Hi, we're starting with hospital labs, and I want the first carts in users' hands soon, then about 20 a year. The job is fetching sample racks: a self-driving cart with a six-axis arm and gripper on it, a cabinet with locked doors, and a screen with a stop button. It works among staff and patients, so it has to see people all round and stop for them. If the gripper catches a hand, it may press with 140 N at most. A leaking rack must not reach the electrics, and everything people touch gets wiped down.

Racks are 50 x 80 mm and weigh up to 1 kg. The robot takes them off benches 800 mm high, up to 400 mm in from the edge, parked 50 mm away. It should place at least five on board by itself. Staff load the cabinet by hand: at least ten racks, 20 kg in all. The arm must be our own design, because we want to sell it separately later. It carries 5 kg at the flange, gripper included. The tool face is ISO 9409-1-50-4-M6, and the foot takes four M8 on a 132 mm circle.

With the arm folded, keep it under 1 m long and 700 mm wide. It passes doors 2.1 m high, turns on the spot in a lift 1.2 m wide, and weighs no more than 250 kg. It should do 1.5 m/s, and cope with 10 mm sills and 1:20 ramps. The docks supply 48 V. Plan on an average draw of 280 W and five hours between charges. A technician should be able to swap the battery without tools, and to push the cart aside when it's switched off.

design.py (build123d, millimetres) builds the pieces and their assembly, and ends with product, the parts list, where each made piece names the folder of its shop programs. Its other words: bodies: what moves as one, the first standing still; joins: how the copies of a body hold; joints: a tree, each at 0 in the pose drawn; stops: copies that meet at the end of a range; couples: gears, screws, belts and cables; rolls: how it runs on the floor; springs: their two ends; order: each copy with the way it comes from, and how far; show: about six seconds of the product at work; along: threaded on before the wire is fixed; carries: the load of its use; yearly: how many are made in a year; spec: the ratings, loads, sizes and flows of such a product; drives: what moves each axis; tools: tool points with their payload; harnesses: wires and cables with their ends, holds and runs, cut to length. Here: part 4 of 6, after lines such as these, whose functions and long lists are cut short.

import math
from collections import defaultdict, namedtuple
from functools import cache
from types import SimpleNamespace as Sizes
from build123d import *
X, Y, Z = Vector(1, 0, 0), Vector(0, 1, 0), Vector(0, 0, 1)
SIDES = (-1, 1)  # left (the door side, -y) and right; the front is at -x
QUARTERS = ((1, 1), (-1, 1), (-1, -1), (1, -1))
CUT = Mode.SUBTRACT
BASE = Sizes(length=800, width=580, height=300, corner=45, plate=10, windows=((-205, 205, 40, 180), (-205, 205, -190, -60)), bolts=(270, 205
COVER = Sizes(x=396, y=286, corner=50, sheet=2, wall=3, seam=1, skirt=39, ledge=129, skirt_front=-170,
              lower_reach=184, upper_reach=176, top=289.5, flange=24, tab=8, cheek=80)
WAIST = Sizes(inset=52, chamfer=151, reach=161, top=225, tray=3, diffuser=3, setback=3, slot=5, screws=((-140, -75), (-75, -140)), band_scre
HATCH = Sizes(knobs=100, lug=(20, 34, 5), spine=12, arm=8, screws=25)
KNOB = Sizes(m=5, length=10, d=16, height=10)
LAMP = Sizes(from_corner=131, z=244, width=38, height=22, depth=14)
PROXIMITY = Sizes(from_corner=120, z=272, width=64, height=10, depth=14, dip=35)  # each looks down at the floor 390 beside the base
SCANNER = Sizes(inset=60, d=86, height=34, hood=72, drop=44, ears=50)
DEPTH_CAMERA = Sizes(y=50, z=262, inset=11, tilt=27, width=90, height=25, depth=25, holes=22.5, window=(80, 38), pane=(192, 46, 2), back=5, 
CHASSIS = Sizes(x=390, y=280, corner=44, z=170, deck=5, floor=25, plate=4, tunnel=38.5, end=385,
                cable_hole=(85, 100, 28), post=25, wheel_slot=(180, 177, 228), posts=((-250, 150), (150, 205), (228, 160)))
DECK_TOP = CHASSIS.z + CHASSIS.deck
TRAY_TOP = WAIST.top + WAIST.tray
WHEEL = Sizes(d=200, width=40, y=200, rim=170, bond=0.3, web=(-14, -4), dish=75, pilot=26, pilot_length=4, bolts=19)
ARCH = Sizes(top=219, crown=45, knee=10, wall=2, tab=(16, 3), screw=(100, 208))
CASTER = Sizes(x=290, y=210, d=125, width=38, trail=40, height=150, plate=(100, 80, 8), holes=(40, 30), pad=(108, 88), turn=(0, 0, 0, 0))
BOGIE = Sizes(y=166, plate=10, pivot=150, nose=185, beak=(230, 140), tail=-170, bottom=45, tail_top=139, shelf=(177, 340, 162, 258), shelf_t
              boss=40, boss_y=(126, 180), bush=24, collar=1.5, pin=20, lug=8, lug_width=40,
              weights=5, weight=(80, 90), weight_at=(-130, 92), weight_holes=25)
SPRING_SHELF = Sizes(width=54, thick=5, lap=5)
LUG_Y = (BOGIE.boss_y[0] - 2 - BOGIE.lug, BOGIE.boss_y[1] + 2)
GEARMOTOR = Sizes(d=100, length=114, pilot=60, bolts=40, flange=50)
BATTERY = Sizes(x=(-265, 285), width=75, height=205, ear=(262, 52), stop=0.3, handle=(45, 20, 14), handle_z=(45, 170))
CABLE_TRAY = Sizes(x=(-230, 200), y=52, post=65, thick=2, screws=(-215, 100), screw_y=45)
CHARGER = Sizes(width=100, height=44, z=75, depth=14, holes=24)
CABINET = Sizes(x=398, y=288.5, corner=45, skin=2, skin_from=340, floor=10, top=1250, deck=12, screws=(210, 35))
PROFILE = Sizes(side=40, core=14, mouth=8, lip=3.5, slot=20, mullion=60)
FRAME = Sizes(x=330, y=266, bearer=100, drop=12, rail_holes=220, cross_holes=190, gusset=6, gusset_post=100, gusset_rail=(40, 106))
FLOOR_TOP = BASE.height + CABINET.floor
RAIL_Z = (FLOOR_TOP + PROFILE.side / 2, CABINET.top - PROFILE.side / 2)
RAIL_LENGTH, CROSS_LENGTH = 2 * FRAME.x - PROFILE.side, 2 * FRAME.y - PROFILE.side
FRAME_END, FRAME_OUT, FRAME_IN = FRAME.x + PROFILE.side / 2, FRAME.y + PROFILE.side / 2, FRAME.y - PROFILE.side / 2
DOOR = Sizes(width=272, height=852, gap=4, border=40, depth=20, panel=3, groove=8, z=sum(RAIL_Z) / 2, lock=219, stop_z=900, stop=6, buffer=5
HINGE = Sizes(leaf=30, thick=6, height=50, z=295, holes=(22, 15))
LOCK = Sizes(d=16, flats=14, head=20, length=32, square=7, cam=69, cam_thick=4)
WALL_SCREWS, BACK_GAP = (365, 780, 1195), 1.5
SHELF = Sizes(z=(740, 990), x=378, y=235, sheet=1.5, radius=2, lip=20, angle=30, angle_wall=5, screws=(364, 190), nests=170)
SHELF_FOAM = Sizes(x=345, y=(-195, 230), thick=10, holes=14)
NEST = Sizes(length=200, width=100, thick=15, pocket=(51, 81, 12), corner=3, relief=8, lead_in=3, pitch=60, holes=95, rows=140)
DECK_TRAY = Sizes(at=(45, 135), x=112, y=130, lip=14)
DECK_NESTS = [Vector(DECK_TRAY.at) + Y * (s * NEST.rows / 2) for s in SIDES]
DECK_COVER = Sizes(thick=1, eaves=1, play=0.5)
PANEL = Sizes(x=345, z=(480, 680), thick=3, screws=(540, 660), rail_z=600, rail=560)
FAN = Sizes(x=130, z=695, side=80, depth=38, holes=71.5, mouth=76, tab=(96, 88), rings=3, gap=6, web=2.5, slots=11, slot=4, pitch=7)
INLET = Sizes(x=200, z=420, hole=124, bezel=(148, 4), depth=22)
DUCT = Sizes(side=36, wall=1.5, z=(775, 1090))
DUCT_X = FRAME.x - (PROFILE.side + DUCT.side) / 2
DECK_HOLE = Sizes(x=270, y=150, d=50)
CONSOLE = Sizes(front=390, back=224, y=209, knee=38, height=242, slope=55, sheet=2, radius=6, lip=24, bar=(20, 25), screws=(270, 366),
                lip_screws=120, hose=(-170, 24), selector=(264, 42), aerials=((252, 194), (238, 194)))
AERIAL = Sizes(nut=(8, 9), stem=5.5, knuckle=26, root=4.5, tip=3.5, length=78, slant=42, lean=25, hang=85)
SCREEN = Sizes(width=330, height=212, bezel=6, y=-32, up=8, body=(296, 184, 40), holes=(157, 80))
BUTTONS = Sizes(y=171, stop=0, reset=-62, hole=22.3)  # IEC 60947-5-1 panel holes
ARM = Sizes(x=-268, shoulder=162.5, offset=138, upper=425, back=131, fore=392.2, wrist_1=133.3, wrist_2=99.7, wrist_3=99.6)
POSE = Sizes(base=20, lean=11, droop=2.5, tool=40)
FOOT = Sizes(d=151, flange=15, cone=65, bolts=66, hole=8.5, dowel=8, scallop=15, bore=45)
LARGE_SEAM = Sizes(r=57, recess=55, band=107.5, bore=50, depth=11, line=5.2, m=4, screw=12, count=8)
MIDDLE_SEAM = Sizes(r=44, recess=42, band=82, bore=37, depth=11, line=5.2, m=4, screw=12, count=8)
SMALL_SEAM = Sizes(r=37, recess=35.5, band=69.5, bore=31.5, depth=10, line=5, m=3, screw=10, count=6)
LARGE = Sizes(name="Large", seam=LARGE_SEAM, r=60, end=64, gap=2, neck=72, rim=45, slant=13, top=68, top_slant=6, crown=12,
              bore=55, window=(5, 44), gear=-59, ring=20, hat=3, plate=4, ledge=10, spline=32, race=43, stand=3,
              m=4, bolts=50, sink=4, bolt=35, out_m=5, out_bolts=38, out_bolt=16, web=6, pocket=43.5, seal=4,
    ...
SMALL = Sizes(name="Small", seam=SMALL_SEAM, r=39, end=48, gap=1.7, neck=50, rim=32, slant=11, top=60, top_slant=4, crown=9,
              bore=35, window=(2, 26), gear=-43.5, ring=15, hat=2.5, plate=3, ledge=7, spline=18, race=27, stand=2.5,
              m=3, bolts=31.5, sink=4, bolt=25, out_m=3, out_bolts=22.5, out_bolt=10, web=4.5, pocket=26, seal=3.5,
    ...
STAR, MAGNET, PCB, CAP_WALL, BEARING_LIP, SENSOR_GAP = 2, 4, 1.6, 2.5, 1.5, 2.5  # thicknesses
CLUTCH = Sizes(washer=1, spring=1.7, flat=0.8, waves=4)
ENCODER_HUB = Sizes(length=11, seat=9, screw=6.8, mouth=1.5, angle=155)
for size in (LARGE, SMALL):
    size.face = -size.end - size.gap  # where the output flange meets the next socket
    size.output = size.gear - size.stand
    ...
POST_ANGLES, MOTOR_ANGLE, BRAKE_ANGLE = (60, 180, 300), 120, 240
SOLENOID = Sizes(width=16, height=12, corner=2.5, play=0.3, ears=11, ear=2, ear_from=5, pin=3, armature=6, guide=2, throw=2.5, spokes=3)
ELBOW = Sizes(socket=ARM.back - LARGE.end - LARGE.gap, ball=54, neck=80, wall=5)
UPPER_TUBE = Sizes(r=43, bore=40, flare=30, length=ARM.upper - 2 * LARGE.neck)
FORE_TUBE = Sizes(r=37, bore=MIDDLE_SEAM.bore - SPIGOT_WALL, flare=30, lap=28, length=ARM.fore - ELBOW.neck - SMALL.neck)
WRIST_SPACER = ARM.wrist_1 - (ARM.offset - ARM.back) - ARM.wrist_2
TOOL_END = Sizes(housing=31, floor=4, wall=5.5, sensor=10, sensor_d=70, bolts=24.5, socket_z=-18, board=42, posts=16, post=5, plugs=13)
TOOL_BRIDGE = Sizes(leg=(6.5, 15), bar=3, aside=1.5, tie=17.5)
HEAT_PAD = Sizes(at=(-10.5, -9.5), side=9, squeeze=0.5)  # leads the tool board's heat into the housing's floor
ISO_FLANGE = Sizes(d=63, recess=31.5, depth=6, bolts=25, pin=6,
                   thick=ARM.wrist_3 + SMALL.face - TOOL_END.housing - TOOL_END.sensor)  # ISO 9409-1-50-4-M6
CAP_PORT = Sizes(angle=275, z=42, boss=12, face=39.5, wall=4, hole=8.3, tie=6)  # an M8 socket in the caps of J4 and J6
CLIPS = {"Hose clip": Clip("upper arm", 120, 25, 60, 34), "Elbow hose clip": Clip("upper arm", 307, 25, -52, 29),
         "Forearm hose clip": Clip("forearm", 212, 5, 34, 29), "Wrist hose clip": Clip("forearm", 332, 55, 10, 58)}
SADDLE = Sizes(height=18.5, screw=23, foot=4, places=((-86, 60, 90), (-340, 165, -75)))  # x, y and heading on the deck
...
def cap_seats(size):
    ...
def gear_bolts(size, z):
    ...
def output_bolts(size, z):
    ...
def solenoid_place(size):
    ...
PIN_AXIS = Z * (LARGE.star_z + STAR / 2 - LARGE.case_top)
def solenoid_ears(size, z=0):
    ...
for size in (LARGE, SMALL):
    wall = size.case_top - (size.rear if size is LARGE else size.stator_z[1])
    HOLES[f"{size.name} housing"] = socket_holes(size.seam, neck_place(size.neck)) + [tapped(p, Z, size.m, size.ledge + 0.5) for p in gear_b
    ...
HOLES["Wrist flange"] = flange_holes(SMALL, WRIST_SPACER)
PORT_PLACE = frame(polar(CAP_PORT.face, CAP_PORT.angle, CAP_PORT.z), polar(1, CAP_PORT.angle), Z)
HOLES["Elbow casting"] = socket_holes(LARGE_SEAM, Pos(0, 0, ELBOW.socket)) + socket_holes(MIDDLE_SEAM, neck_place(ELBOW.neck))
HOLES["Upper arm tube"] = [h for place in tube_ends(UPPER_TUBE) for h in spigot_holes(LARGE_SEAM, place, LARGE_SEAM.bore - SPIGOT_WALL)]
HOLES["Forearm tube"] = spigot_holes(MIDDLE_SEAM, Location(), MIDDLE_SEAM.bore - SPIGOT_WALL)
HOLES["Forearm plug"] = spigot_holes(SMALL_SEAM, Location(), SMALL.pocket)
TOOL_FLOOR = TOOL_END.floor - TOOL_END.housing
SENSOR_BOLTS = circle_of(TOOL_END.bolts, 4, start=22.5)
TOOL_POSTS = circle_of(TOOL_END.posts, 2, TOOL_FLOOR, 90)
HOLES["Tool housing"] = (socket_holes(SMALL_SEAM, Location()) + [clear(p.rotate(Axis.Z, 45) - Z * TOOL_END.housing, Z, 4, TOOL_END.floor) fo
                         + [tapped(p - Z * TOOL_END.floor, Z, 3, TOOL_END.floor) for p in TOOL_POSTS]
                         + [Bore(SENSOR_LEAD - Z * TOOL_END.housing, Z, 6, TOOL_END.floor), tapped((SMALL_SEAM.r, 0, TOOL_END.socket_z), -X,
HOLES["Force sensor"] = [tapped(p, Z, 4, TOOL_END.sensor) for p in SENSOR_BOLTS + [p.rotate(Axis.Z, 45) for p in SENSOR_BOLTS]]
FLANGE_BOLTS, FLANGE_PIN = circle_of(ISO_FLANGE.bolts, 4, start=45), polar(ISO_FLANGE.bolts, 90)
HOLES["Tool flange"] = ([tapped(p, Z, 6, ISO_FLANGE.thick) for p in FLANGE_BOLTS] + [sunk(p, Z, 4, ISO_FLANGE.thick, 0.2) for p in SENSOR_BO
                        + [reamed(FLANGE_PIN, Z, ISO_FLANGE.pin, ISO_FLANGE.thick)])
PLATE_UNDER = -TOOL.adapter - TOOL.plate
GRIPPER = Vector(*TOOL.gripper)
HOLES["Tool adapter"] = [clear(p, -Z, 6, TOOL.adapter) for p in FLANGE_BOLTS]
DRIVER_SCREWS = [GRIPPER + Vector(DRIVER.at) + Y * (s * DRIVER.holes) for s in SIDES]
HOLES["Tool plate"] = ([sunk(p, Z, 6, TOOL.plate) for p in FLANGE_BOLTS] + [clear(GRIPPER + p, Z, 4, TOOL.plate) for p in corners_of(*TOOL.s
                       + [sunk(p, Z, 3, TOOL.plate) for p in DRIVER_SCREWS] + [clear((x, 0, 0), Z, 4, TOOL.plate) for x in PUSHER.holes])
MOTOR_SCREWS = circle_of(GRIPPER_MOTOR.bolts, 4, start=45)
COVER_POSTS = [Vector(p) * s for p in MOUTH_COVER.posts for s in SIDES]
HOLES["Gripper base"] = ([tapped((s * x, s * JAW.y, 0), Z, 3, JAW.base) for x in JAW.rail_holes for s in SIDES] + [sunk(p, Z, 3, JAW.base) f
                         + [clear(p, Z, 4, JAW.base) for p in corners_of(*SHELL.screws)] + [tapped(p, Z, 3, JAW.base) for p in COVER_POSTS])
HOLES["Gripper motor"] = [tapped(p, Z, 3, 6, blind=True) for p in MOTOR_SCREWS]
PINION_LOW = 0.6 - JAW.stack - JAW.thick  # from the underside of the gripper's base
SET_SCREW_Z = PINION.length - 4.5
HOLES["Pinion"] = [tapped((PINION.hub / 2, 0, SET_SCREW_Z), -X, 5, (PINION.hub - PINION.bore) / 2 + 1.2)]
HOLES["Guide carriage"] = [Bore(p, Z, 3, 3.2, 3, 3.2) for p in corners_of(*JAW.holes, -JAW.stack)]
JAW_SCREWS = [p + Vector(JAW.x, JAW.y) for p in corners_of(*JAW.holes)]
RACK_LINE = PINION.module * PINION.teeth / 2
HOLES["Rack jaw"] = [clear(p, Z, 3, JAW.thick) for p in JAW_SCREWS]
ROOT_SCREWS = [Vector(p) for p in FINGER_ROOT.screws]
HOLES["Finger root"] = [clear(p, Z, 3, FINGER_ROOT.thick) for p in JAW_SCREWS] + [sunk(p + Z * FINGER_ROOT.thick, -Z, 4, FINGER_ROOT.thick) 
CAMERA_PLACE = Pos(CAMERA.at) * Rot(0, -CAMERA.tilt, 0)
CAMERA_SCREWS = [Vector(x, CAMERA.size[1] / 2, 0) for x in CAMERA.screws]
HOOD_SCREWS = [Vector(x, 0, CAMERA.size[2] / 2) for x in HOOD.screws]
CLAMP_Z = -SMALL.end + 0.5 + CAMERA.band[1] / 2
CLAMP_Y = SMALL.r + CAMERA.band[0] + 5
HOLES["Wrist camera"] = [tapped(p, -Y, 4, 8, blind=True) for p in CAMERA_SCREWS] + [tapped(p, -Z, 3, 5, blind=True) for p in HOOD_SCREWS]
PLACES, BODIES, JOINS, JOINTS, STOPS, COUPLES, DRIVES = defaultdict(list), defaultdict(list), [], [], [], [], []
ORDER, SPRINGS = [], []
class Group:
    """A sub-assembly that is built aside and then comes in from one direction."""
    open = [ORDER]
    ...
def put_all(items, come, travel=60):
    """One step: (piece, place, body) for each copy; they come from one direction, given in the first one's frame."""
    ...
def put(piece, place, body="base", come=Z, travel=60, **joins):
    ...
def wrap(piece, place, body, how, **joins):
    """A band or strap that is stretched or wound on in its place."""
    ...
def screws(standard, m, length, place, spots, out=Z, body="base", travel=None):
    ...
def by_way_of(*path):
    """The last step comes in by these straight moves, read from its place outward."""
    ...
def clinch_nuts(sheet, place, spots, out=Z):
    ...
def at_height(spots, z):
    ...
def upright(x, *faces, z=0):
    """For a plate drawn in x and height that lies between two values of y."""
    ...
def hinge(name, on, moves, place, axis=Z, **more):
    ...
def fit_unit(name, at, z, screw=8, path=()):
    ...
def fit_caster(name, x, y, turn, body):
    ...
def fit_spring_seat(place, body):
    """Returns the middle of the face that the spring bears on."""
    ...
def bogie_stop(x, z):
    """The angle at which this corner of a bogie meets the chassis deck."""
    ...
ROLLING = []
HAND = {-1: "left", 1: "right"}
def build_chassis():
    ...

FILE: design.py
def build_bogie(s, turn):
    body, wheel = f"{HAND[s]} bogie", f"{HAND[s]} wheel"

    def across(x, y, outward=1, z=WHEEL.d / 2):
        return frame((x, s * y, z), Y * (s * outward), X)

    def weight(k):
        return across(BOGIE.weight_at[0], BOGIE.y - k * BOGIE.plate, -1, BOGIE.weight_at[1])

    top = fit_spring_seat(frame(SPRING_AT[s] + Z * CHASSIS.z, -Z), "base")
    with Group(body, -Z, 200):
        arm = put("Bogie arm", upright(0, s * BOGIE.y, s * (BOGIE.y + BOGIE.plate)), body)
        boss = put("Bogie boss", across(BOGIE.pivot, BOGIE.boss_y[0]), body, -Z, weld=arm)
        shelf = put("Caster shelf", Pos(0, s * SHELF_MIDDLE, CASTER.height), body, weld=arm)
        put("Spring shelf", frame(SPRING_AT[s] + Z * (BOGIE.bottom - SPRING_SHELF.thick), Z, X * s), body, -Z, weld=arm)
        for y, outward in zip(BOGIE.boss_y, SIDES):
            put("Pivot bush", across(BOGIE.pivot, y, outward), body, press=boss)
        motor = put_all([("Wheel gearmotor", across(0, BOGIE.y), body), ("Wheel gearmotor output", across(0, BOGIE.y), wheel)], -Z)
        screws("ISO4762", 6, 20, across(0, BOGIE.y + BOGIE.plate), circle_of(GEARMOTOR.bolts, 4, start=45), body=body)
        for k in range(BOGIE.weights):
            put("Traction weight", weight(k), body)
        screws("ISO4762", 8, 60, weight(BOGIE.weights), [Y * (a * BOGIE.weight_holes) for a in SIDES], body=body)
        with Group(wheel, Y * s, 60):
            hub = put("Wheel hub", across(0, WHEEL.y), wheel)
            tyre = put("Tyre", across(0, WHEEL.y), wheel, glue=hub)
        screws("ISO4762", 6, 20, across(0, WHEEL.y + WHEEL.web[1]), circle_of(WHEEL.bolts, 6), body=wheel)
        hinge(body, "base", body, Pos(BOGIE.pivot, s * sum(BOGIE.boss_y) / 2, WHEEL.d / 2), Y, holds_by="load",
              range=[-bogie_stop(BOGIE.shelf[1], CASTER.height + BOGIE.shelf_thick), bogie_stop(BOGIE.tail, BOGIE.tail_top)])
        STOPS.extend({"joint": body, "at": at, "between": [copy, "Chassis deck-1"]} for at, copy in zip(JOINTS[-1]["range"], (shelf, arm)))
        fit_caster(f"rear {HAND[s]} caster", CASTER.x, s * CASTER.y, turn, body)
        screws("ISO10642", 8, 16, Pos(CASTER.x, s * CASTER.y, CASTER.height + BOGIE.shelf_thick), CASTER_HOLES, body=body)
        foot = fit_spring_seat(Pos(SPRING_AT[s] + Z * BOGIE.bottom), body)
        SPRINGS.append({"copy": put("Bogie spring", Pos(foot), body), "from": [body, tuple(foot)], "to": ["base", tuple(top)]})
    put("Pivot pin", across(BOGIE.pivot, LUG_Y[1] + BOGIE.lug), travel=PIN_LENGTH + 5)
    put("Pivot washer", across(BOGIE.pivot, LUG_Y[0], -1), travel=10)
    screws("ISO4762", 8, 16, across(BOGIE.pivot, LUG_Y[0], -1), [(0, 0, 2)])
    hinge(wheel, body, wheel, Pos(0, s * BOGIE.y, WHEEL.d / 2), Y)
    DRIVES.append({"joint": wheel, "by": motor, "rated": 20, "peak": 50, "speed": 1150, "brake": True})
    ROLLING.append([wheel, tyre])


CABLE_TRAY_TOP = DECK_TOP + CABLE_TRAY.post + CABLE_TRAY.thick
BOARD_PLACE = Pos(*BASE_BOARD.at, DECK_TOP + BASE_BOARD.post)


def light_band(piece, kind, face):
    pane = put(piece, face * upright(0, BAND_BACK))
    put(f"{kind} light strip", face * frame((0, BAND_BACK, WAIST_Z), Y, X), travel=10, glue=pane)
    return pane


def build_hatch():
    """Comes off by two knobs, and 200 away on the loop in its light strip's lead, which is then unplugged.
    Behind it the battery is unplugged, freed by two more and drawn out by its handle."""
    face, shelf = HATCH_FACE, TRAY_TOP + COVER.sheet
    with Group("hatch", X, 120):
        spine = put("Hatch spine", face)
        for p, out in [(p, Z) for p in at_height(HATCH_SKIRT_SCREWS, DECK_TOP)] + [(p, -Z) for p in at_height(HATCH_COVER_SCREWS, shelf)]:
            put("Insert", face * frame(p, out), travel=10, press=spine)
        with Group("hatch light band", X, 70):
            JOINS.append([light_band("Hatch diffuser", "End", face), spine, "glue"])
        put("Rear cover", face, come=-Y)
        screws("ISO7380", 4, 8, face, at_height(HATCH_COVER_SCREWS, TRAY_TOP), -Z)
        put("Rear skirt", face, come=-Y, travel=100)
        screws("ISO7380", 4, 8, face, at_height(HATCH_SKIRT_SCREWS, DECK_TOP + COVER.sheet))
    put_all([("Thumb screw", face * upright(s * HATCH.knobs, BAND_BACK - WAIST.diffuser, z=WAIST_Z), "base") for s in SIDES], Z)

def build_base():
    contacts = frame((-CHASSIS.end, 0, CHARGER.z), -X, -Y)
    put("Charging contacts", contacts)
    screws("ISO4762", 4, 12, contacts, [(s * CHARGER.holes, 0, 8) for s in SIDES])
    for s in SIDES:
        put("Chassis grommet", Pos(CHASSIS.cable_hole[0], s * CHASSIS.cable_hole[1], CHASSIS.z), travel=15, snap="Chassis deck-1")
    put("Battery dock", DOCK_PLACE, come=X, travel=700)
    screws("ISO4762", 4, 12, DOCK_PLACE * Pos(0, 0, CHASSIS.deck), DOCK_SCREWS)
    put("Battery", Location(), come=X, travel=680)
    put_all([("Thumb screw", Pos(BATTERY.ear[0], s * BATTERY.ear[1], DECK_TOP + 5), "base") for s in SIDES], Z, 14)
    for name, at in UNIT_AT:
        fit_unit(name, at, DECK_TOP)
    put_all([("Tray standoff", Pos(p + Z * DECK_TOP), "base") for p in TRAY_POSTS], Z)
    put("Cable tray", Pos(0, 0, DECK_TOP + CABLE_TRAY.post))
    screws("ISO7380", 5, 10, Location(), at_height(TRAY_POSTS, CABLE_TRAY_TOP))
    put_all([("Board standoff", BOARD_PLACE * Pos(p), "base") for p in corners_of(*BASE_BOARD.holes, -BASE_BOARD.post)], Z)
    put("Base board", BOARD_PLACE)
    screws("ISO4762", 3, 6, BOARD_PLACE, corners_of(*BASE_BOARD.holes, PCB))
    for (face, half, _), piece in zip(FIXED_FACES, ("Left skirt", "Right skirt", "Front skirt")):
        put(piece, face, come=-Y, travel=100)
        screws("ISO7380", 4, 8, face, at_height(skirt_screws(half), DECK_TOP + COVER.sheet))
    for corner, piece in zip(CORNERS, ["Waist corner"] * 3 + ["Switch corner"]):
        put("Corner ledge", corner)
        screws("ISO7380", 4, 6, corner, at_height(LEDGE_SCREWS, DECK_TOP + COVER.sheet))
        put(piece, corner)
    put("Brake release switch", CORNERS[3] * WAIST_FACET.location, travel=30, snap="Switch corner-1")
    for k, (face, _, kind) in enumerate(FIXED_FACES, 1):
        with Group(f"light band {k}", Z, 70):
            light_band(f"{kind} diffuser", kind, face)
    for face, turn in zip(SIDE_FACES, (180, 0)):
        screws("ISO7380", KNOB.m, 8, face, [(s * WAIST.band_screws, BAND_BACK - WAIST.diffuser, WAIST_Z) for s in SIDES], -Y)
        put("Wheel arch", Rot(0, 0, turn))
        by_way_of(way(face, Y * 4), Z * 130)
    screws("ISO7380", 4, 8, Location(), corners_of(*ARCH.screw, DECK_TOP + ARCH.tab[1]))
    with Group("sensor tray", Z, 80):
        clinch_nuts(put("Sensor tray", Pos(0, 0, WAIST.top)), Pos(0, 0, WAIST.top), SCANNER_NUTS, -Z)
        with Group("depth cameras", Z, 20):
            mount = put("Camera mount", END_FACES[0])
            for p in at_height(MOUNT_SCREWS, TRAY_TOP):
                put("Insert", END_FACES[0] * frame(p, -Z), travel=10, press=mount)
            for lens in LENSES:
                put("Depth camera", END_FACES[0] * lens, travel=30)
                screws("ISO4762", 3, 8, END_FACES[0] * lens * Pos(0, 0, -DEPTH_CAMERA.back), DEPTH_SCREWS, -Z)
        screws("ISO7380", 4, 8, END_FACES[0], at_height(MOUNT_SCREWS, WAIST.top), -Z)
    screws("ISO4762", 5, 60, Location(), [point(c, *p, TRAY_TOP) for c in CORNERS for p in WAIST.screws])
    for corner in CORNERS[::2]:
        put("Safety scanner", corner * Pos(-SCANNER.inset, -SCANNER.inset, TRAY_TOP) * Rot(0, 0, -45), come=Y, travel=130)
        screws("ISO4762", 4, 10, corner, at_height(SCANNER_EARS, TRAY_TOP + 5))
    for k, (corner, piece) in enumerate(zip(CORNERS, ["Corner cover"] * 3 + ["Control corner"]), 1):
        with Group(f"corner cover {k}", way(corner, X + Y).normalized(), 100):
            cover = put(piece, corner)
            for p in at_height(UPPER_SCREWS, TRAY_TOP):
                put("Insert", corner * frame(p, -Z), travel=10, press=cover)
        screws("ISO7380", 4, 8, corner, at_height(UPPER_SCREWS, WAIST.top), -Z)
        for item, name in ((LAMP, "Signal lamp"), (PROXIMITY, "Proximity sensor")):
            for place in window_places(item):
                put(name, corner * place, travel=20, snap=cover)
    for (place, _), name in zip(key_places(), ("Halt button", "Resume button", "Power button", "Pilot lamp", "Pilot lamp")):
        put(name, CORNERS[3] * place, travel=30, snap=cover)
    for k, ((face, half, _), piece) in enumerate(zip(FIXED_FACES, ("Side cover", "Side cover", "Front cover")), 1):
        with Group(f"upper cover {k}", way(face, -Y), 60):
            cover = put(piece, face)
            clinch_nuts(cover, face, at_height(cover_screws(half), TRAY_TOP + COVER.sheet))
            if piece == "Front cover":
                put("Camera pane", face * upright(0, COVER.sheet + DEPTH_CAMERA.pane[2], z=DEPTH_CAMERA.z), come=-Z, travel=30, glue=cover)
        screws("ISO7380", 4, 8, face, at_height(cover_screws(half), WAIST.top), -Z)
    fit_tie_mounts("base")
    build_hatch()
    put("Top plate", Pos(0, 0, BASE.height - BASE.plate))
    screws("ISO10642", 8, 25, Location(), at_height(POSTS, BASE.height))


def build_frame():
    put("Door post", Pos(-FRAME.x, -FRAME.y))
    for z in RAIL_Z:
        put("Long rail", frame((0, -FRAME.y, z), X, -Z))
    put("Mullion", Pos(0, -FRAME.y, DOOR.z), come=-Y)
    put("Door post", Pos(FRAME.x, -FRAME.y), come=X)
    put("Guard panel", Location(), come=Y)
    screws("ISO7380", 5, 25, Location(), GUARD_SCREWS, Y)
    for s in SIDES:
        for z, up in zip(RAIL_Z, (1, -1)):
            put("Cross rail", frame((s * FRAME.x, 0, z + up * FRAME.drop), -Y, X), come=-Z)
    for s in SIDES:
        put("Long rail", frame((0, s * FRAME.bearer, RAIL_Z[1] - FRAME.drop), X, Z), come=X)
    for s in SIDES:
        screws("ISO7380", 8, 60, Location(), [(s * FRAME_END, a * FRAME.bearer, RAIL_Z[1] - FRAME.drop) for a in SIDES], X * s)
    with Group("back frame", Y, 60):
        clinch_nuts(put("Electrical panel", PANEL_PLACE), PANEL_PLACE, [(x, PANEL.rail_z) for x in RAIL_SCREWS], -Z)
        for s in SIDES:
            put("Back post", Pos(s * FRAME.x, FRAME.y) * Rot(0, 0, 180), come=-Y)
        screws("ISO7380", 5, 25, PANEL_PLACE, [(s * FRAME.x, z, PANEL.thick) for s in SIDES for z in PANEL.screws])
        for s in SIDES:
            fan = PANEL_PLACE * Pos(s * FAN.x, FAN.z)
            put("Cabinet fan", fan, come=-Z)
            screws("ISO7380", 4, 8, fan, at_height(FAN_SCREWS, PANEL.thick))
        rail = put("Mounting rail", RAIL_PLACE)
        screws("ISO7380", 4, 6, RAIL_PLACE, [(x, 0, DIN_RAIL.thick) for x in RAIL_SCREWS])
        for name, (x, _, _) in MODULES.items():
            put(name, RAIL_PLACE * Pos(x, 0, DIN_RAIL.height), snap=rail)
    for z in RAIL_Z:
        put("Long rail", frame((0, FRAME.y, z), X, Z), come=-Y)
    for a, b in QUARTERS:
        for z, up in zip(RAIL_Z, (1, -1)):
            facing = -b * up
            place = frame((a * (FRAME_END + FRAME.gusset * (facing != a)), b * FRAME.y, z), X * facing, Y * -b)
            out, face = Z * (facing * a), FRAME.gusset * (facing == a)
            put("Gusset", place, come=out)
            screws("ISO7380", 8, 60, place, [(0, 0, face)], out)
            screws("ISO4762", 6, 30, place, at_height(GUSSET_SCREWS, face), out)
            put("Wall spacer", place * frame((*GUSSET_SPACER, face), out))
    put("Floor plate", Pos(0, 0, BASE.height), come=-Z)
    screws("ISO10642", 6, 35, Pos(0, 0, BASE.height), FLOOR_SCREWS, -Z)
    screws("ISO10642", 8, 70, Pos(0, 0, BASE.height), [(0, -FRAME.y, 0)], -Z)


PANEL_PLACE = upright(0, FRAME_IN)
RAIL_PLACE = PANEL_PLACE * Pos(0, PANEL.rail_z, PANEL.thick)


def fit_nest(x, y, z, screw=20):
    put("Rack nest", Pos(x, y, z), travel=30)
    screws("ISO10642", 4, screw, Pos(x, y, z + NEST.thick), [X * (s * NEST.holes) for s in SIDES])


def build_cabinet():
    with Group("cabinet frame", Z, 60):
        build_frame()
    screws("ISO4762", 8, 20, Location(), corners_of(*BASE.bolts, FLOOR_TOP))
    by_way_of(Z * 190, X * 700)
    fit_unit("Arm controller", CONTROLLER_AT, FLOOR_TOP, 12, (Z * 150, X * 650))
    for k, z in enumerate(SHELF.z):
        for s in SIDES:
            put("Shelf bearer", frame((s * FRAME_END, 0, z), Y * s, X * s), come=X)
            screws("ISO4762", 6, 30, Location(), [(s * (FRAME_END + SHELF.angle_wall), a * FRAME.y, z - SHELF.angle / 2) for a in SIDES], X * s)
        with Group(f"shelf {k + 1}", X, 800):
            clinch_nuts(put("Shelf", Pos(0, 0, z)), Pos(0, 0, z), SHELF_NUTS, -Z)
            if k == 0:
                put("Shelf foam", Pos(0, 0, z - SHELF_FOAM.thick), come=-Z, glue="Shelf-1")
        by_way_of(Z * (SHELF_FOAM.thick + 3), X * 800)
        screws("ISO7380", 4, 10, Location(), corners_of(*SHELF.screws, z + SHELF.sheet))
        for s in SIDES:
            fit_nest(s * SHELF.nests, 0, z + SHELF.sheet)
    put("Deck", Pos(0, 0, CABINET.top - CABINET.deck))
    screws("ISO10642", 6, 35, Pos(0, 0, CABINET.top), DECK_SCREWS)
    for x, y in ((ARM.x, 0), (DECK_HOLE.x, DECK_HOLE.y)):
        put("Deck grommet", Pos(x, y, CABINET.top - CABINET.deck), travel=20, snap="Deck-1")
    put("Deck cover", ON_DECK, glue="Deck-1")
    screws("ISO7380", 8, 60, ON_COVER, [MULLION_SCREW])
    put("Deck tray", ON_COVER * Pos(DECK_TRAY.at))
    for p in DECK_NESTS:
        fit_nest(p.X, p.Y, ON_COVER.position.Z + SHELF.sheet, 25)
    fit_unit("Router", ROUTER_AT, CABINET.top, 12)
    for copy, s in enumerate(SIDES, 1):
        put("Cable duct", Pos(s * DUCT_X, FRAME.y), come=Y, glue=f"Back post-{copy}")
    fit_tie_mounts("cabinet")


ON_DECK = Pos(0, 0, CABINET.top)
ON_COVER = ON_DECK * Pos(0, 0, DECK_COVER.thick)
BACK_PLACE = ON_DECK * frame((CONSOLE.back - CONSOLE.sheet, 0, 0), X, Y)
GLAND_PLACE = BACK_PLACE * frame((*CONSOLE.hose, 0), -Z, X)


def through_panel(piece, nut, place):
    put(piece, place, travel=45)
    put(nut, place * frame((0, 0, -CONSOLE.sheet), -Z, X), travel=38 if nut == "Switch nut" else 12)


def build_console():
    def on_cheek(s, x, z, up=1):
        return ON_DECK * frame((x, s * (CONSOLE.y + CONSOLE.sheet), z), Y * s, X * (-s * up))

    with Group("console", X, 200):
        hood = put("Console hood", ON_DECK)
        for s, piece in zip(SIDES, ("Left cheek", "Right cheek")):
            cheek = put(piece, ON_DECK * upright(0, s * CONSOLE.y, s * (CONSOLE.y + CONSOLE.sheet)), come=Z * -s, weld=hood)
            put("Console foot", ON_DECK * Pos(0, s * (CONSOLE.y - CONSOLE.bar[0] / 2)), come=-Z, weld=cheek)
        clinch_nuts(hood, ON_DECK * Pos(CONSOLE.sheet, 0), LIP_SCREWS, X)
        screws("ISO7380", 4, 8, ON_DECK, KNEE_SCREWS, X)
        put("Blanking plug", ON_DECK * BLANK_PLACE, travel=15, snap=hood)
        with Group("touch panel", SLOPE.z_dir, 60):  # the panel is sold with its glass taped in
            put("Touch glass", ON_DECK * SCREEN_PLACE, glue=put("Touch panel", ON_DECK * SCREEN_PLACE))
        screws("ISO7380", 4, 6, ON_DECK * SCREEN_PLACE, corners_of(*SCREEN.holes, -CONSOLE.sheet), -Z)
        through_panel("Emergency stop button", "Switch nut", ON_DECK * SLOPE.location * Pos(BUTTONS.y, BUTTONS.stop))
        through_panel("Reset button", "Switch nut", ON_DECK * SLOPE.location * Pos(BUTTONS.y, BUTTONS.reset))
        through_panel("Mode selector", "Switch nut", on_cheek(-1, *CONSOLE.selector))
        for s in SIDES:
            through_panel("Slanted aerial", "Aerial nut", on_cheek(s, *CONSOLE.aerials[0]) * Rot(0, 0, AERIAL.lean))
        through_panel("Hanging aerial", "Aerial nut", on_cheek(-1, *CONSOLE.aerials[1], up=-1))
    by_way_of(Z * 2, X * 200)
    screws("ISO4762", 5, 20, Pos(0, 0, CABINET.top - CABINET.deck), CONSOLE_SCREWS, -Z)
    by_way_of(Z * -100, X * 160)


def close_console():
    with Group("console back", -X, 40):
        put("Console back", BACK_PLACE)
        through_panel("Hose gland", "Gland nut", GLAND_PLACE)
    by_way_of(Z * 1, X * -40)
    screws("ISO7380", 4, 8, ON_DECK * Pos(-CONSOLE.sheet, 0, 0), BACK_SCREWS, -X)


def build_walls():
    with Group("back wall", Y, 80):
        wall = put("Back wall", upright(0, FRAME_OUT + CABINET.skin))
        put("Drip apron", Location(), come=-Y, glue=wall)
    for s in SIDES:
        put("Inlet filter", frame((s * INLET.x, FRAME_OUT + CABINET.skin, INLET.z), Y, X), travel=30, snap=wall)
    screws("ISO7380", 5, 25, Location(), [(s * FRAME.x, FRAME_OUT + CABINET.skin, z) for s in SIDES for z in WALL_SCREWS], Y)
    for turn in (0, 180):
        put("End wall", Rot(0, 0, turn), come=X, travel=80)
        screws("ISO7380", 5, 10, Rot(0, 0, turn), [(CABINET.x, y, z) for y, z in SKIN_SCREWS], X)


def build_door(s):
    """A door's frame lies on its hinge line: x toward the lock, y into the cabinet."""
    door, lock = f"{'front' if s < 0 else 'rear'} door", f"{'front' if s < 0 else 'rear'} lock"
    axis = Pos(s * (RAIL_LENGTH - DOOR.gap) / 2, -FRAME_OUT - HINGE.thick, DOOR.z) * Rot(0, 90 + 90 * s, 0)
    middle, near = HINGE.thick + DOOR.depth / 2, (DOOR.gap + DOOR.border) / 2
    stiles = [axis * Pos(near, middle), axis * Pos(near + DOOR.width - DOOR.border, middle) * Rot(0, 0, 180)]
    barrel = axis * upright(DOOR.lock, middle - DOOR.panel / 2)
    with Group(door, -Y, 100):
        put("Hinge stile", stiles[0], door)
        for a in SIDES:
            put("Door rail", axis * frame(((DOOR.gap + DOOR.width) / 2, middle, a * DOOR_JOINT), X, Z * -a), door)
        put("Door panel", axis * upright(0, middle + DOOR.panel / 2), door, X, DOOR.width)
        put("Lock stile", stiles[1], door, -X)
        for stile in stiles:
            screws("ISO10642", 5, 50, stile, [h.at for h in HOLES["Lock stile"]], -X, door)
        for a in SIDES:
            leaves = put_all([("Door leaf", axis * Pos(0, 0, a * HINGE.z), door), ("Frame leaf", axis * Pos(0, 0, a * HINGE.z), "base")], -Y)
        screws("ISO10642", 5, 16, axis, [(HINGE.holes[0], 0, z) for z in HINGE_SCREWS], -Y, door)
        parts = put_all([("Lock barrel", barrel, door), ("Lock plug", barrel, lock)], Z)
        put("Lock nut", barrel * frame((0, 0, -DOOR.panel), -Z, X) * Rot(0, 0, 30), door, travel=40)
    screws("ISO10642", 5, 30, axis, [(-HINGE.holes[0], 0, z) for z in HINGE_SCREWS], -Y)
    # The cam is screwed on with the door open
    put("Lock cam", barrel * frame((0, 0, -LOCK.length), -Z, X), lock, travel=600)
    screws("ISO7380", 5, 10, barrel, [(0, 0, -LOCK.length - LOCK.cam_thick)], -Z, lock, 600)
    hinge(door, "base", door, axis * Pos(0, 0, HINGE.z), -Z, range=[0, 180], after={lock: 90}, holds_by="hand")
    hinge(lock, door, lock, barrel, holds_by=parts)  # stops inside the lock end it at a quarter turn
    STOPS.extend([{"joint": door, "at": 0, "between": [f"Lock stile-{(s + 3) // 2}", f"Door buffer-{(s + 3) // 2}"]}, {"joint": door, "at": 180, "between": leaves}])


def build_doors():
    stop = frame((0, -FRAME_IN, DOOR.stop_z), Y, X)
    put("Door stop", stop, travel=10)
    screws("ISO7380", 5, 30, stop, [(0, s * 10, DOOR.stop) for s in SIDES])
    for s in SIDES:
        put("Door buffer", stop * frame((s * DOOR.buffer, 0, 0), -Z))
        build_door(s)


# The six joint modules and the elbow casting, in the pose of travel
ARM_BASE = Pos(ARM.x, 0, CABINET.top)
ARM_PLANE = ARM_BASE * Rot(0, 0, POSE.base)
UPPER_WAY, FORE_WAY = Z.rotate(Axis.Y, -POSE.lean), X.rotate(Axis.Y, POSE.droop)
SHOULDER_AT = Vector(0, -ARM.offset, ARM.shoulder)
ELBOW_AT = SHOULDER_AT + UPPER_WAY * ARM.upper + Y * ARM.back
WRIST_AT = ELBOW_AT + FORE_WAY * ARM.fore
HAND_AT = Vector(WRIST_AT.X, -ARM.wrist_1, WRIST_AT.Z)
MODULE = [ARM_PLANE * frame(*f) for f in ((Z * ARM.shoulder, Z, -Y), (SHOULDER_AT, -Y, UPPER_WAY), (ELBOW_AT - Y * ARM.back, -Y, -UPPER_WAY),
                                          (WRIST_AT, Y, -FORE_WAY), (HAND_AT, -X, Y), (HAND_AT + X * ARM.wrist_2, Z, -X))]
ELBOW_PLACE = ARM_PLANE * frame(ELBOW_AT, -Y, FORE_WAY)
FLANGE_PLACE = Pos(point(MODULE[5], 0, 0, -ARM.wrist_3)) * Rot(0, 0, POSE.tool)
TOOL_SOCKET = FLANGE_PLACE * Pos(0, 0, ARM.wrist_3 + SMALL.face)
SIZE = [LARGE] * 3 + [SMALL] * 3
NECK = [place * neck_place(size.neck) for place, size in zip(MODULE, SIZE)]
SOCKETS = [ARM_BASE * Pos(0, 0, FOOT_HEIGHT), NECK[0], ELBOW_PLACE * Pos(0, 0, ELBOW.socket), NECK[4], NECK[5], TOOL_SOCKET]
FORE_SOCKET = ELBOW_PLACE * neck_place(ELBOW.neck)
AXES = ("J1 base", "J2 shoulder", "J3 elbow", "J4 wrist 1", "J5 wrist 2", "J6 wrist 3")

LINKS = ("base", "shoulder", "upper arm", "forearm", "wrist 1", "wrist 2", "wrist 3")
CARRIER = ("shoulder", "upper arm", "upper arm", "forearm", "wrist 1", "wrist 2")  # the link that each housing belongs to
GEAR_RATIO = 101
# Every module makes a full turn each way, though the upper arm lands on the deck or its edge by -156 and 134 of J2.
# In the pose of travel J1 stands half a turn from its zero, at which the hose is slackest; the others are counted from that pose
TURN, POSE_FROM_ZERO = 360, (-180, 0, 0, 0, 0, 0)


def build_joint(k):
    """Fills one housing: motor and gear from the output end, then brake, encoders and board from the cap end."""
    size, place, body, spinning = SIZE[k], MODULE[k], CARRIER[k], f"{AXES[k]} rotor"
    driven, slipping, pin = LINKS[k] if body == LINKS[k + 1] else LINKS[k + 1], f"{AXES[k]} clutch", f"{AXES[k]} brake"
    out = SOCKETS[k] * Pos(0, 0, WRIST_SPACER * (k == 3) - size.face)

    def sized(piece):
        return f"{size.name} {piece}"

    def at(z):
        return place * Pos(0, 0, z)

    def bearing(z):
        return put_all([(sized("bearing outer ring"), at(z), body), (sized("bearing inner ring"), at(z), spinning)], -Z)

    shell = put(sized("housing"), place, body)
    with Group(f"{AXES[k]} motor", way(place, -Z), 100):
        case = put(sized("motor case"), place, body)
        put(sized("bearing spring"), at(size.rear + size.bearing[2]), body, -Z)
        o_ring = wrap(sized("bearing O-ring"), at(size.creep_z), body, "opened", press=case)
        floating = bearing(size.rear)
        JOINS.append([floating[0], o_ring, "press"])
        winding = put(sized("stator"), place, body, -Z, glue=case)
        with Group(f"{AXES[k]} shaft", way(place, -Z), 90):
            shaft = put(sized("rotor shaft"), place, spinning)
            magnets = put(sized("rotor"), place, spinning, glue=shaft)
            put(sized("tube bush"), place, spinning, press=shaft)
        with Group(f"{AXES[k]} adapter", way(place, -Z), 60):
            adapter = put(sized("adapter plate"), place, body)
            fixed = bearing(size.front)
            JOINS.append([fixed[0], adapter, "glue"])
    gear = put_all([(sized("flexspline"), place, body), (sized("crossed roller bearing"), place, body), (sized("circular spline"), out, driven), (sized("wave generator"), place, spinning)], -Z)
    JOINS.extend([copy, shaft, "press"] for copy in (floating[1], fixed[1], gear[3]))
    screws("ISO4762", size.m, size.bolt, place, gear_bolts(size, size.gear + size.sink), -Z, body)
    put(sized("lip seal"), place, body, -Z, press=shell)
    with Group(f"{AXES[k]} flange", way(place, -Z), 130):
        flange = put("Wrist flange" if k == 3 else sized("output flange"), out, driven)
        put(sized("cable tube"), out, driven, glue=flange)  # the bond cures with the tube in the shaft's bush
    screws("ISO4762", size.out_m, size.out_bolt, out, output_bolts(size, size.output - size.web), -Z, driven)
    put(sized("clutch washer"), at(size.clutch_z), spinning)
    put(sized("clutch spring"), at(size.clutch_z + CLUTCH.washer), spinning)
    washer = put(sized("clutch washer"), at(size.star_z - CLUTCH.washer), spinning)
    star = put(sized("brake star"), at(size.star_z) * Rot(0, 0, BRAKE_ANGLE + 180 / SOLENOID.spokes), slipping)
    put(sized("clutch washer"), at(size.star_z + STAR), spinning)
    put(sized("circlip"), at(size.circlip_z), spinning)
    put(sized("motor encoder ring"), place, spinning, glue=shaft)
    solenoid = put_all([(sized("brake solenoid"), place * solenoid_place(size), body), (sized("brake pin"), place * solenoid_place(size), pin)], Z)
    screws("ISO4762", 2.5, 8, place * solenoid_place(size), solenoid_ears(size, SOLENOID.ear), body=body)
    put_all([("Board standoff", place * Pos(polar(size.posts, a, size.case_top)), body) for a in POST_ANGLES], Z)
    put(sized("drive board"), place * Pos(0, 0, size.board_z), body)
    put_all([(sized("cap standoff"), place * Pos(polar(size.posts, a, size.board_z + PCB)), body) for a in POST_ANGLES], Z)
    hub = at(size.hub_z) * Rot(0, 0, ENCODER_HUB.angle)
    with Group(f"{AXES[k]} encoder", way(place, Z), 40):
        put(sized("output encoder ring"), hub, driven, -Z, glue=put(sized("encoder hub"), hub, driven))
    screws("ISO4026", 3, 4, hub, [(size.journal / 2 + 4, 0, ENCODER_HUB.screw)], X, driven)
    put(sized("lead bridge"), at(post_top(size)), body)
    hinge(AXES[k], LINKS[k], LINKS[k + 1], place * Pos(0, 0, size.gear + size.ring / 2), range=[s * TURN - POSE_FROM_ZERO[k] for s in SIDES])
    hinge(spinning, body, spinning, place)
    COUPLES.append({"follows": spinning, "drive": AXES[k], "ratio": GEAR_RATIO if body == LINKS[k] else -GEAR_RATIO, "between": [gear[3], gear[2]], "unit": True})
    hinge(slipping, spinning, slipping, at(size.star_z + STAR / 2), holds_by=[washer, star])
    JOINTS.append({"name": pin, "type": "slide", "on": body, "moves": pin, "at": tuple(point(place * solenoid_place(size), PIN_AXIS)),
                   "axis": tuple(way(place * solenoid_place(size), -X)), "range": [0, SOLENOID.throw], "holds_by": solenoid})
    STOPS.extend({"joint": pin, "at": end, "between": solenoid[::-1]} for end in (0, SOLENOID.throw))
    DRIVES.append({"joint": AXES[k], "by": [winding, magnets], "rated": size.rated, "peak": size.peak, "speed": 180, "brake": True})


SEAMS = []


def close_seam(seam, socket, body):
    for w in seam_ways(seam):
        screws("ISO10642", seam.m, seam.screw, socket, [w * (seam.recess - SEAM_BELOW) - Z * seam.line], w, body, 45)
    SEAMS.append(("Large band" if seam is LARGE_SEAM else "Middle band" if seam is MIDDLE_SEAM else "Small band", socket, body))


def build_arm():
    def module(k, socket, sign, seam, body):
        with Group(AXES[k], way(socket, Z * sign), 30):
            build_joint(k)
        close_seam(seam, socket, body)

    for p in FOOT_DOWELS:
        put("Foot dowel", ARM_BASE * Pos(p - Z * 10), press="Deck-1")
    put("Arm foot", ARM_BASE)
    screws("ISO4762", 8, 25, ARM_BASE, at_height(FOOT_BOLTS, FOOT.flange - 1))
    module(0, SOCKETS[0], 1, LARGE_SEAM, "base")
    module(1, NECK[0], 1, LARGE_SEAM, "shoulder")
    put("Upper arm tube", NECK[1], "upper arm")
    close_seam(LARGE_SEAM, NECK[1], "upper arm")
    module(2, NECK[2], -1, LARGE_SEAM, "upper arm")
    put("Elbow casting", ELBOW_PLACE, "forearm", -Z)
    close_seam(LARGE_SEAM, SOCKETS[2], "forearm")
    with Group("forearm tube", way(FORE_SOCKET, Z), 30):
        put("Forearm plug", NECK[3], "forearm", -Z, glue=put("Forearm tube", FORE_SOCKET, "forearm"))
    close_seam(MIDDLE_SEAM, FORE_SOCKET, "forearm")
    for k in (3, 4, 5):
        module(k, NECK[k], -1, SMALL_SEAM, CARRIER[k])
    build_camera()
    with Group("tool end", -Z, 30):
        put("Tool housing", TOOL_SOCKET, "wrist 3")
        put("Force sensor", FLANGE_PLACE * Pos(0, 0, ISO_FLANGE.thick), "wrist 3", -Z)
        screws("ISO4762", 4, 12, TOOL_SOCKET * Rot(0, 0, 45), at_height(SENSOR_BOLTS, TOOL_FLOOR), body="wrist 3")
        put("Tool flange", FLANGE_PLACE, "wrist 3", -Z)
        screws("ISO10642", 4, 16, FLANGE_PLACE, at_height(SENSOR_BOLTS, 0.2), -Z, "wrist 3")
        put_all([("Tool board standoff", TOOL_SOCKET * Pos(p), "wrist 3") for p in TOOL_POSTS], Z)
        put("Thermal pad", TOOL_SOCKET * Pos(*HEAT_PAD.at, TOOL_FLOOR - HEAT_PAD.squeeze), "wrist 3", glue="Tool housing-1")
        put("Tool board", TOOL_SOCKET * Pos(0, 0, TOOL_FLOOR + TOOL_END.post), "wrist 3")
        put("Tool lead bridge", TOOL_SOCKET * Pos(0, 0, TOOL_FLOOR + TOOL_END.post + PCB), "wrist 3")
        screws("ISO4762", 3, 20, TOOL_SOCKET * Pos(0, 0, TOOL_END.post + PCB + TOOL_BRIDGE.leg[1]), TOOL_POSTS, body="wrist 3")
        put("Tool socket", TOOL_SOCKET * frame((SMALL_SEAM.r, 0, TOOL_END.socket_z), X, Z), "wrist 3")
    close_seam(SMALL_SEAM, TOOL_SOCKET, "wrist 3")
    for piece, socket, body in SEAMS:
        wrap(piece, socket, body, "opened")  # a closed ring: it waits on the neck and is stretched over the screws
    for size, place, body, axis in zip(SIZE, MODULE, CARRIER, AXES):
        with Group(f"{axis} cap", way(place, Z), 50):
            ported = axis in (AXES[3], AXES[5])
            lid = put("Socket cap" if ported else f"{size.name} cap", place, body)
            if ported:
                put("Camera socket", place * PORT_PLACE, body, travel=12)
                put("Socket nut", place * PORT_PLACE * frame((0, 0, -CAP_PORT.wall), -Z, X), body, travel=5)
            put(f"{size.name} gasket", place * rim_plane(size).location, body, -Z, glue=lid)
        screws("ISO4762", 3, 8, place, [seat + Z * 2 for seat in cap_seats(size)], body=body, travel=35)


SHELL_PLACE = FLANGE_PLACE * Pos(GRIPPER + Z * PLATE_UNDER)
JAW_BASE = SHELL_PLACE * Pos(0, 0, SHELL.base_z - JAW.base)
JAW_SIDES = {"jaw 1": JAW_BASE, "jaw 2": JAW_BASE * Rot(0, 0, 180)}
DRIVER_PLACE = FLANGE_PLACE * Pos(GRIPPER + Vector(DRIVER.at) - Z * TOOL.adapter)
BRACKET_PLACE = Pos(MODULE[5].position) * Rot(0, 0, POSE.tool)
HOLES["Gripper driver"] = [tapped(Y * (s * DRIVER.holes), Z, 3, 8, blind=True) for s in SIDES]


def make_gripper_driver():
    length, width, height = DRIVER.size
    with BuildPart() as part:
        pad(length, width, 0, height, 3)
        chamfer(part.edges().group_by(Axis.Z)[-1], 2)
        pad(18.5, 5, -length / 2, MOUTH - length / 2, mode=CUT, at=(0, DRIVER.socket_z), plane=Plane.YZ)  # JST PH socket
        drill(HOLES["Gripper driver"])
    return part.part


def build_camera():
    with Group("camera", -Z, 75):
        bracket = put("Camera bracket", BRACKET_PLACE, "wrist 2", clamp="Small housing-3")
        put("Insert", BRACKET_PLACE * frame((-8, CLAMP_Y, CLAMP_Z), -X), "wrist 2", press=bracket)
        put("Wrist camera", BRACKET_PLACE * CAMERA_PLACE, "wrist 2", -Y)
        screws("ISO10642", 4, 12, BRACKET_PLACE * CAMERA_PLACE * Pos(0, CAMERA.plate), CAMERA_SCREWS, Y, "wrist 2")
        put("Camera hood", BRACKET_PLACE * CAMERA_PLACE, "wrist 2", travel=30)
        screws("ISO7380", 3, 6, BRACKET_PLACE * CAMERA_PLACE * Pos(0, 0, HOOD.sheet), HOOD_SCREWS, body="wrist 2")
    screws("ISO4762", 4, 16, BRACKET_PLACE, [(8, CLAMP_Y, CLAMP_Z)], X, "wrist 2")


def build_fingers(body):
    """With the mouth up, the racks are laid on their carriages, and the fingers are screwed to them through the cover."""
    under, cover = Pos(0, 0, -JAW.stack - JAW.thick), JAW_BASE * Pos(0, 0, -MOUTH_COVER.post - MOUTH_COVER.thick)
    put_all([("Cover standoff", JAW_BASE * frame(p, -Z), body) for p in COVER_POSTS], Z)
    for jaw, side in JAW_SIDES.items():
        put("Rack jaw", side * under, jaw, -Z)
    put("Mouth cover", cover, body, -Z)
    screws("ISO7380", 3, 6, cover, COVER_POSTS, -Z, body)
    for jaw, side in JAW_SIDES.items():
        root = side * under * Pos(0, 0, -MOUTH_COVER.sleeve[1])
        for p in JAW_SCREWS:
            put("Finger sleeve", root * Pos(p), jaw, -Z, 15)
        with Group(f"finger of {jaw}", -Z, 60):
            finger = put("Finger", root, jaw)
            for p in at_height(ROOT_SCREWS, -FINGER_ROOT.thick):
                put("Insert", root * Pos(p), jaw, press=finger)
            put("Finger root", root * Pos(0, 0, -FINGER_ROOT.thick), jaw)
            screws("ISO10642", 4, 12, root, ROOT_SCREWS, body=jaw)
            put("Finger pad", root * frame((FINGER.face, 0, 2 - FINGER.length), -X, Z), jaw, travel=10, glue=finger)
        screws("ISO4762", 3, 20, root, at_height(JAW_SCREWS, -FINGER_ROOT.thick), -Z, jaw, FINGER.length)


def build_tool():
    body = "wrist 3"
    put("Tool dowel", FLANGE_PLACE * Pos(FLANGE_PIN + Z * (1 - DOWEL_SLOT.depth)), body, -Z, press="Tool flange-1")
    with Group("gripper", -Z, 20):
        shell = put("Gripper shell", SHELL_PLACE, body)
        for p, out in [(p, Z) for p in corners_of(*TOOL.screws)] + [(p, -Z) for p in corners_of(*SHELL.screws, SHELL.base_z)]:
            put("Insert", SHELL_PLACE * frame(p, out), body, press=shell)
        with Group("gripper drive", -Z, 130):
            put("Gripper base", JAW_BASE, body)
            motor = put_all([("Gripper motor", JAW_BASE * Pos(0, 0, JAW.base), body), ("Gripper motor shaft", JAW_BASE * Pos(0, 0, JAW.base), "pinion")], Z)
            screws("ISO10642", 3, 10, JAW_BASE, MOTOR_SCREWS, -Z, body)
            pinion = put("Pinion", JAW_BASE * Pos(0, 0, PINION_LOW), "pinion", -Z)
            screws("ISO4026", 5, 5, JAW_BASE, [(7.5, 0, PINION_LOW + SET_SCREW_Z)], X, "pinion")
            turn = round(math.degrees(JAW.travel / RACK_LINE), 1)
            hinge("gripper", body, "pinion", JAW_BASE, range=[-turn, turn])
            for k, (jaw, side) in enumerate(JAW_SIDES.items(), 1):
                guide = put_all([("Guide rail", side * Pos(0, JAW.y), body), ("Guide carriage", side * Pos(JAW.x, JAW.y), jaw)], -Z)
                screws("ISO4762", 3, 8, side, [(x, JAW.y, -3) for x in JAW.rail_holes], -Z, body)
                JOINTS.append({"name": jaw, "type": "slide", "on": body, "moves": jaw, "at": tuple(point(side, JAW.x, JAW.y, -4)), "axis": tuple(way(side, X)), "range": [-JAW.travel, JAW.travel]})
                STOPS.extend({"joint": jaw, "at": s * JAW.travel, "between": guide[::-1]} for s in SIDES)
                COUPLES.append({"follows": jaw, "drive": "gripper", "ratio": -math.radians(RACK_LINE), "between": [f"Rack jaw-{k}", pinion]})
            # Among people the driver's current limit holds it to 1.2 N m: 60 N a jaw, or 120 N on one that is blocked
            DRIVES.append({"joint": "gripper", "by": motor, "rated": 3, "peak": 4.5, "speed": 290, "brake": True})
        screws("ISO4762", 4, 12, JAW_BASE, corners_of(*SHELL.screws), -Z, body)
        build_fingers(body)
        with Group("tool plate", Z, 20):
            under = FLANGE_PLACE * Pos(0, 0, PLATE_UNDER)
            put("Tool plate", under, body)
            put("Gripper driver", DRIVER_PLACE, body)
            screws("ISO10642", 3, 16, under, DRIVER_SCREWS, -Z, body)
            with Group("pusher", Z, 20):
                pusher = put("Rack pusher", under * Pos(0, 0, TOOL.plate), body)
                for x in PUSHER.holes:
                    put("Insert", under * frame((x, 0, TOOL.plate), -Z), body, press=pusher)
            screws("ISO4762", 4, 16, under, [X * x for x in PUSHER.holes], -Z, body)
        screws("ISO4762", 4, 16, SHELL_PLACE, corners_of(*TOOL.screws, TOOL.plate), body=body)
        put("Tool adapter", FLANGE_PLACE, body)
    screws("ISO10642", 6, 30, under, FLANGE_BOLTS, -Z, body)


def build_hose_holders():
    """A clip's x points from the link to the hose."""
    links = {"upper arm": (frame(SHOULDER_AT, UPPER_WAY, UPPER_WAY.cross(Y)), UPPER_TUBE), "forearm": (frame(ELBOW_AT, FORE_WAY, Y), FORE_TUBE)}
    for piece, clip in CLIPS.items():
        (start, tube), name = links[clip.link], clip.link.capitalize()
        place = ARM_PLANE * start * Pos(0, 0, clip.along) * Rot(0, 0, clip.turn)
        wrap(f"{name} strap", place, clip.link, "wound", tie=[f"{name} tube-1", put(piece, place * Pos(tube.r, 0), clip.link, X, 20)])
    for place in SADDLES:
        put("Hose saddle", ON_COVER * place)
        screws("ISO4762", 5, 16, ON_COVER * place, [(0, SADDLE.screw, SADDLE.foot)])


# Tie mounts: the copy that each sticks on, its place, the way it faces and the way the cable runs
CROSSINGS = {"Corner 2": -205, "Computer supply": -170, "Wheel bus": -125, "Corner 1": -100, "Safety supply": -72, "Scanner crossing": -45, "Torque off": -10, "Right motor": 25,
             "Right sense": 50, "Left speed": 75, "Contactors": 104, "Release crossing": 127, "Converter supply": 150, "Drive supply": 178}
TIE_MOUNTS = {
    "base": {**{name: ("Cable tray-1", (x, 0, CABLE_TRAY_TOP), Z, Y) for name, x in CROSSINGS.items()},
             **{name: ("Sensor tray-1", (x, y, TRAY_TOP), Z, X) for name, x, y in (
                 ("Rear scanner", 120, 235), ("Front scanner", -140, -240), ("Corner 4", 30, -231), ("Button lead", 60, -251), ("Buttons", 270, -235))},
             **{f"Lamps {k}": ("Sensor tray-1", point(corner, -107, -107, TRAY_TOP), Z, way(corner, X + Y)) for k, corner in enumerate(CORNERS, 1)},
             "Brake release": ("Chassis deck-1", (262, -108, DECK_TOP), Z, (X + Y).normalized()),
             "Hatch lead": ("Chassis deck-1", (305, 115, DECK_TOP), Z, Y),
             "Board supply": ("Wheel controller-1", (-25, -139, DECK_TOP + UNITS["Wheel controller"][0][2]), Z, X)},
    "cabinet": {"Arm bus": ("Long rail-4", (ARM.x, FRAME.bearer, RAIL_Z[1] - FRAME.drop - PROFILE.side / 2), -Z, Y), "Console buttons": ("Deck-1", (305, 100, CABINET.top), Z, Y),
                "Camera relief": ("Deck-1", (350, -50, CABINET.top), Z, Y),
                "Fans": ("Electrical panel-1", point(PANEL_PLACE, 0, PANEL.z[1] - 14, PANEL.thick), -Y, Z),
                **{name: ("Back post-2", (RAIL_LENGTH / 2, FRAME.y, z), -X, Z) for name, z in (("Duct foot", DUCT.z[0] - 20), ("Duct top", DUCT.z[1] + 20))}},
}
TIES = {}


def fit_tie_mounts(where):
    for name, (on, at, out, along) in TIE_MOUNTS[where].items():
        place = frame(at, out, along)
        TIES[name] = put("Tie mount", place, travel=10, glue=on), place


build_chassis()
for side, turn in zip(SIDES, CASTER.turn[2:]):
    build_bogie(side, turn)
build_base()
build_cabinet()
build_arm()
build_tool()
build_console()
build_hose_holders()
close_console()
build_doors()
build_walls()


# Rails; each fuse is within the rating of the thinnest wire and plug behind it
#   48 V, 40 A: battery to the fuse block (10 mm2). From there 25 A (AWG10) through both contactors to the wheel controller, 5 A (AWG18) to the base converter
#     and 20 A (AWG12) to the cabinet.
#   48 V, 2 A: the battery's standby output, live with the robot off, to the wheel controller's brake release input, which also blocks the drives.
#     It passes three contacts in series: the key switch, the safety controller's standstill contact (shut at rest or without power) and the stop button's third.
#   24 V, 5 A: base converter to the wheel controller's logic and, through the base board, to computer, safety controller and scanners; 1.5 A for lamps, strips and sensors.
#   48 V, 15 A: cabinet fuses to the arm controller (AWG14). Its bus is fused at 15 A, gives 30 A for a second, and runs to J1, J2 and J3 in AWG16 PTFE (15.6 A) and XT30.
#   48 V, 5 A: a fuse on J3's board feeds the wrists in AWG22 PTFE and Nano-Fit (6 A). Each brake has a 0.5 A fuse.
#   48 V, 2 A: a fuse on J6's board feeds the tool board in AWG26 PTFE (3.3 A).
#   24 V, 5 A: cabinet converter to computer, switch, safety relay, fans and screen; router and wrist camera take power over Ethernet.
#   24 V, 2 A: tool board to the force sensor (fused at 0.5 A) and, through the M8 socket, the gripper's driver, which has a data line of its own.
# Drivers and inputs
#   Wheel motors, their encoders and brakes: wheel controller, by the "motor" and "sense" leads of each side.
#   Wheel safety encoders: safety controller, by the "speed" leads. It picks the scanners' fields by them, and holds backward travel to 0.3 m/s.
#   Joint motors and brakes: each joint's drive board, by its "motor" and "brake" leads; the board reads both magnet rings itself.
#   Gripper motor, encoder and brake: gripper driver, by the "Gripper motor" lead.
#   The key switch's second pole tells the safety controller, which stops the wheels and keeps them stopped while the key is turned.
#   One pole of the power button switches the battery on and off; the other tells the base board. The charging port is dead until docked.
#   The stop button opens the safety relay, which stops the arm controller and the safety controller, each on two channels; two more carry a scanner's trip up to the arm.
#   In a stop the wheels brake under control first; then the safety controller takes their torque off and opens both contactors, whose mirror contacts it reads.

HARNESSES = []
LENGTHS = {  # free lengths from hold to hold
    "Charger": [145], "Battery": [185], "Drive supply": [95, 100], "Converter supply": [180, 105], "Contactors": [145, 110, 155], "Torque off": [90, 95],
    "Safety supply": [140, 105], "Wheel bus": [140, 105], "Computer supply": [125, 100], "Contactor link": [105], "Switched supply": [170],
    "Wheel logic": [115], "Brake release": [155, 80, 265, 255, 160], "Board supply": [175, 95], "Safety network": [145], "Left motor": [235],
    "Left sense": [240], "Left speed": [255, 150], "Left camera": [275], "Right motor": [275, 95], "Right sense": [240, 125], "Right speed": [235],
    "Right camera": [240], "Rear scanner": [210, 195], "Front scanner": [190, 300, 120], "Corner 1": [130, 505, 115, 120, 115, 120, 120, 290],
    "Corner 2": [135, 210, 115, 120, 115, 120, 175], "Corner 3": [170, 115, 120, 115, 120, 165], "Corner 4": [265, 315, 115, 120, 115, 120, 180],
    "Base buttons": [260, 220, 80, 95, 115, 105, 125, 260], "Cabinet supply": [410], "Base stop": [395], "Base network": [375], "Arm supply": [340],
    "Arm stop": [340], "Arm network": [315], "Cabinet converter": [110], "Computer network": [155], "Cabinet 24 V": [100, 245, 440],
    "Screen supply": [380, 355, 425], "Screen network": [555, 355, 365], "Router network": [540, 355, 370], "Console buttons": [435, 355, 280, 215, 180, 305],
    "Aerial a": [265], "Aerial b": [265], "Aerial c": [280], "J1 motor": [83], "J1 brake": [36], "J2 motor": [83], "J2 brake": [36], "J3 motor": [83],
    "J3 brake": [36], "J4 motor": [64], "J4 brake": [34], "J5 motor": [64], "J5 brake": [34], "J6 motor": [64], "J6 brake": [34],
    "Power to J1": [1085, 385, 15], "Power to J2": [13, 220, 15], "Power to J3": [13, 445, 13], "Bus to J1": [1095, 385, 24], "Bus to J2": [24, 220, 24],
    "Bus to J3": [24, 445, 24], "Bus to J4": [17, 635, 12], "Bus to J5": [14, 205, 12], "Bus to J6": [14, 175, 12], "Bus to tool": [14, 115, 3.5],
    "Tool socket": [33], "Force sensor": [40], "Tool cable": [135], "Gripper motor": [110],
    "Camera hose": [520, 355, 455, 235, 405, 465, 1035, 228, 640, 143, 66, 175], "Camera link": [55, 198, 182, 31, 55], "Camera cable": [145],
    "Fans": [215, 125, 125],
}
Hold = namedtuple("Hold", "name how")
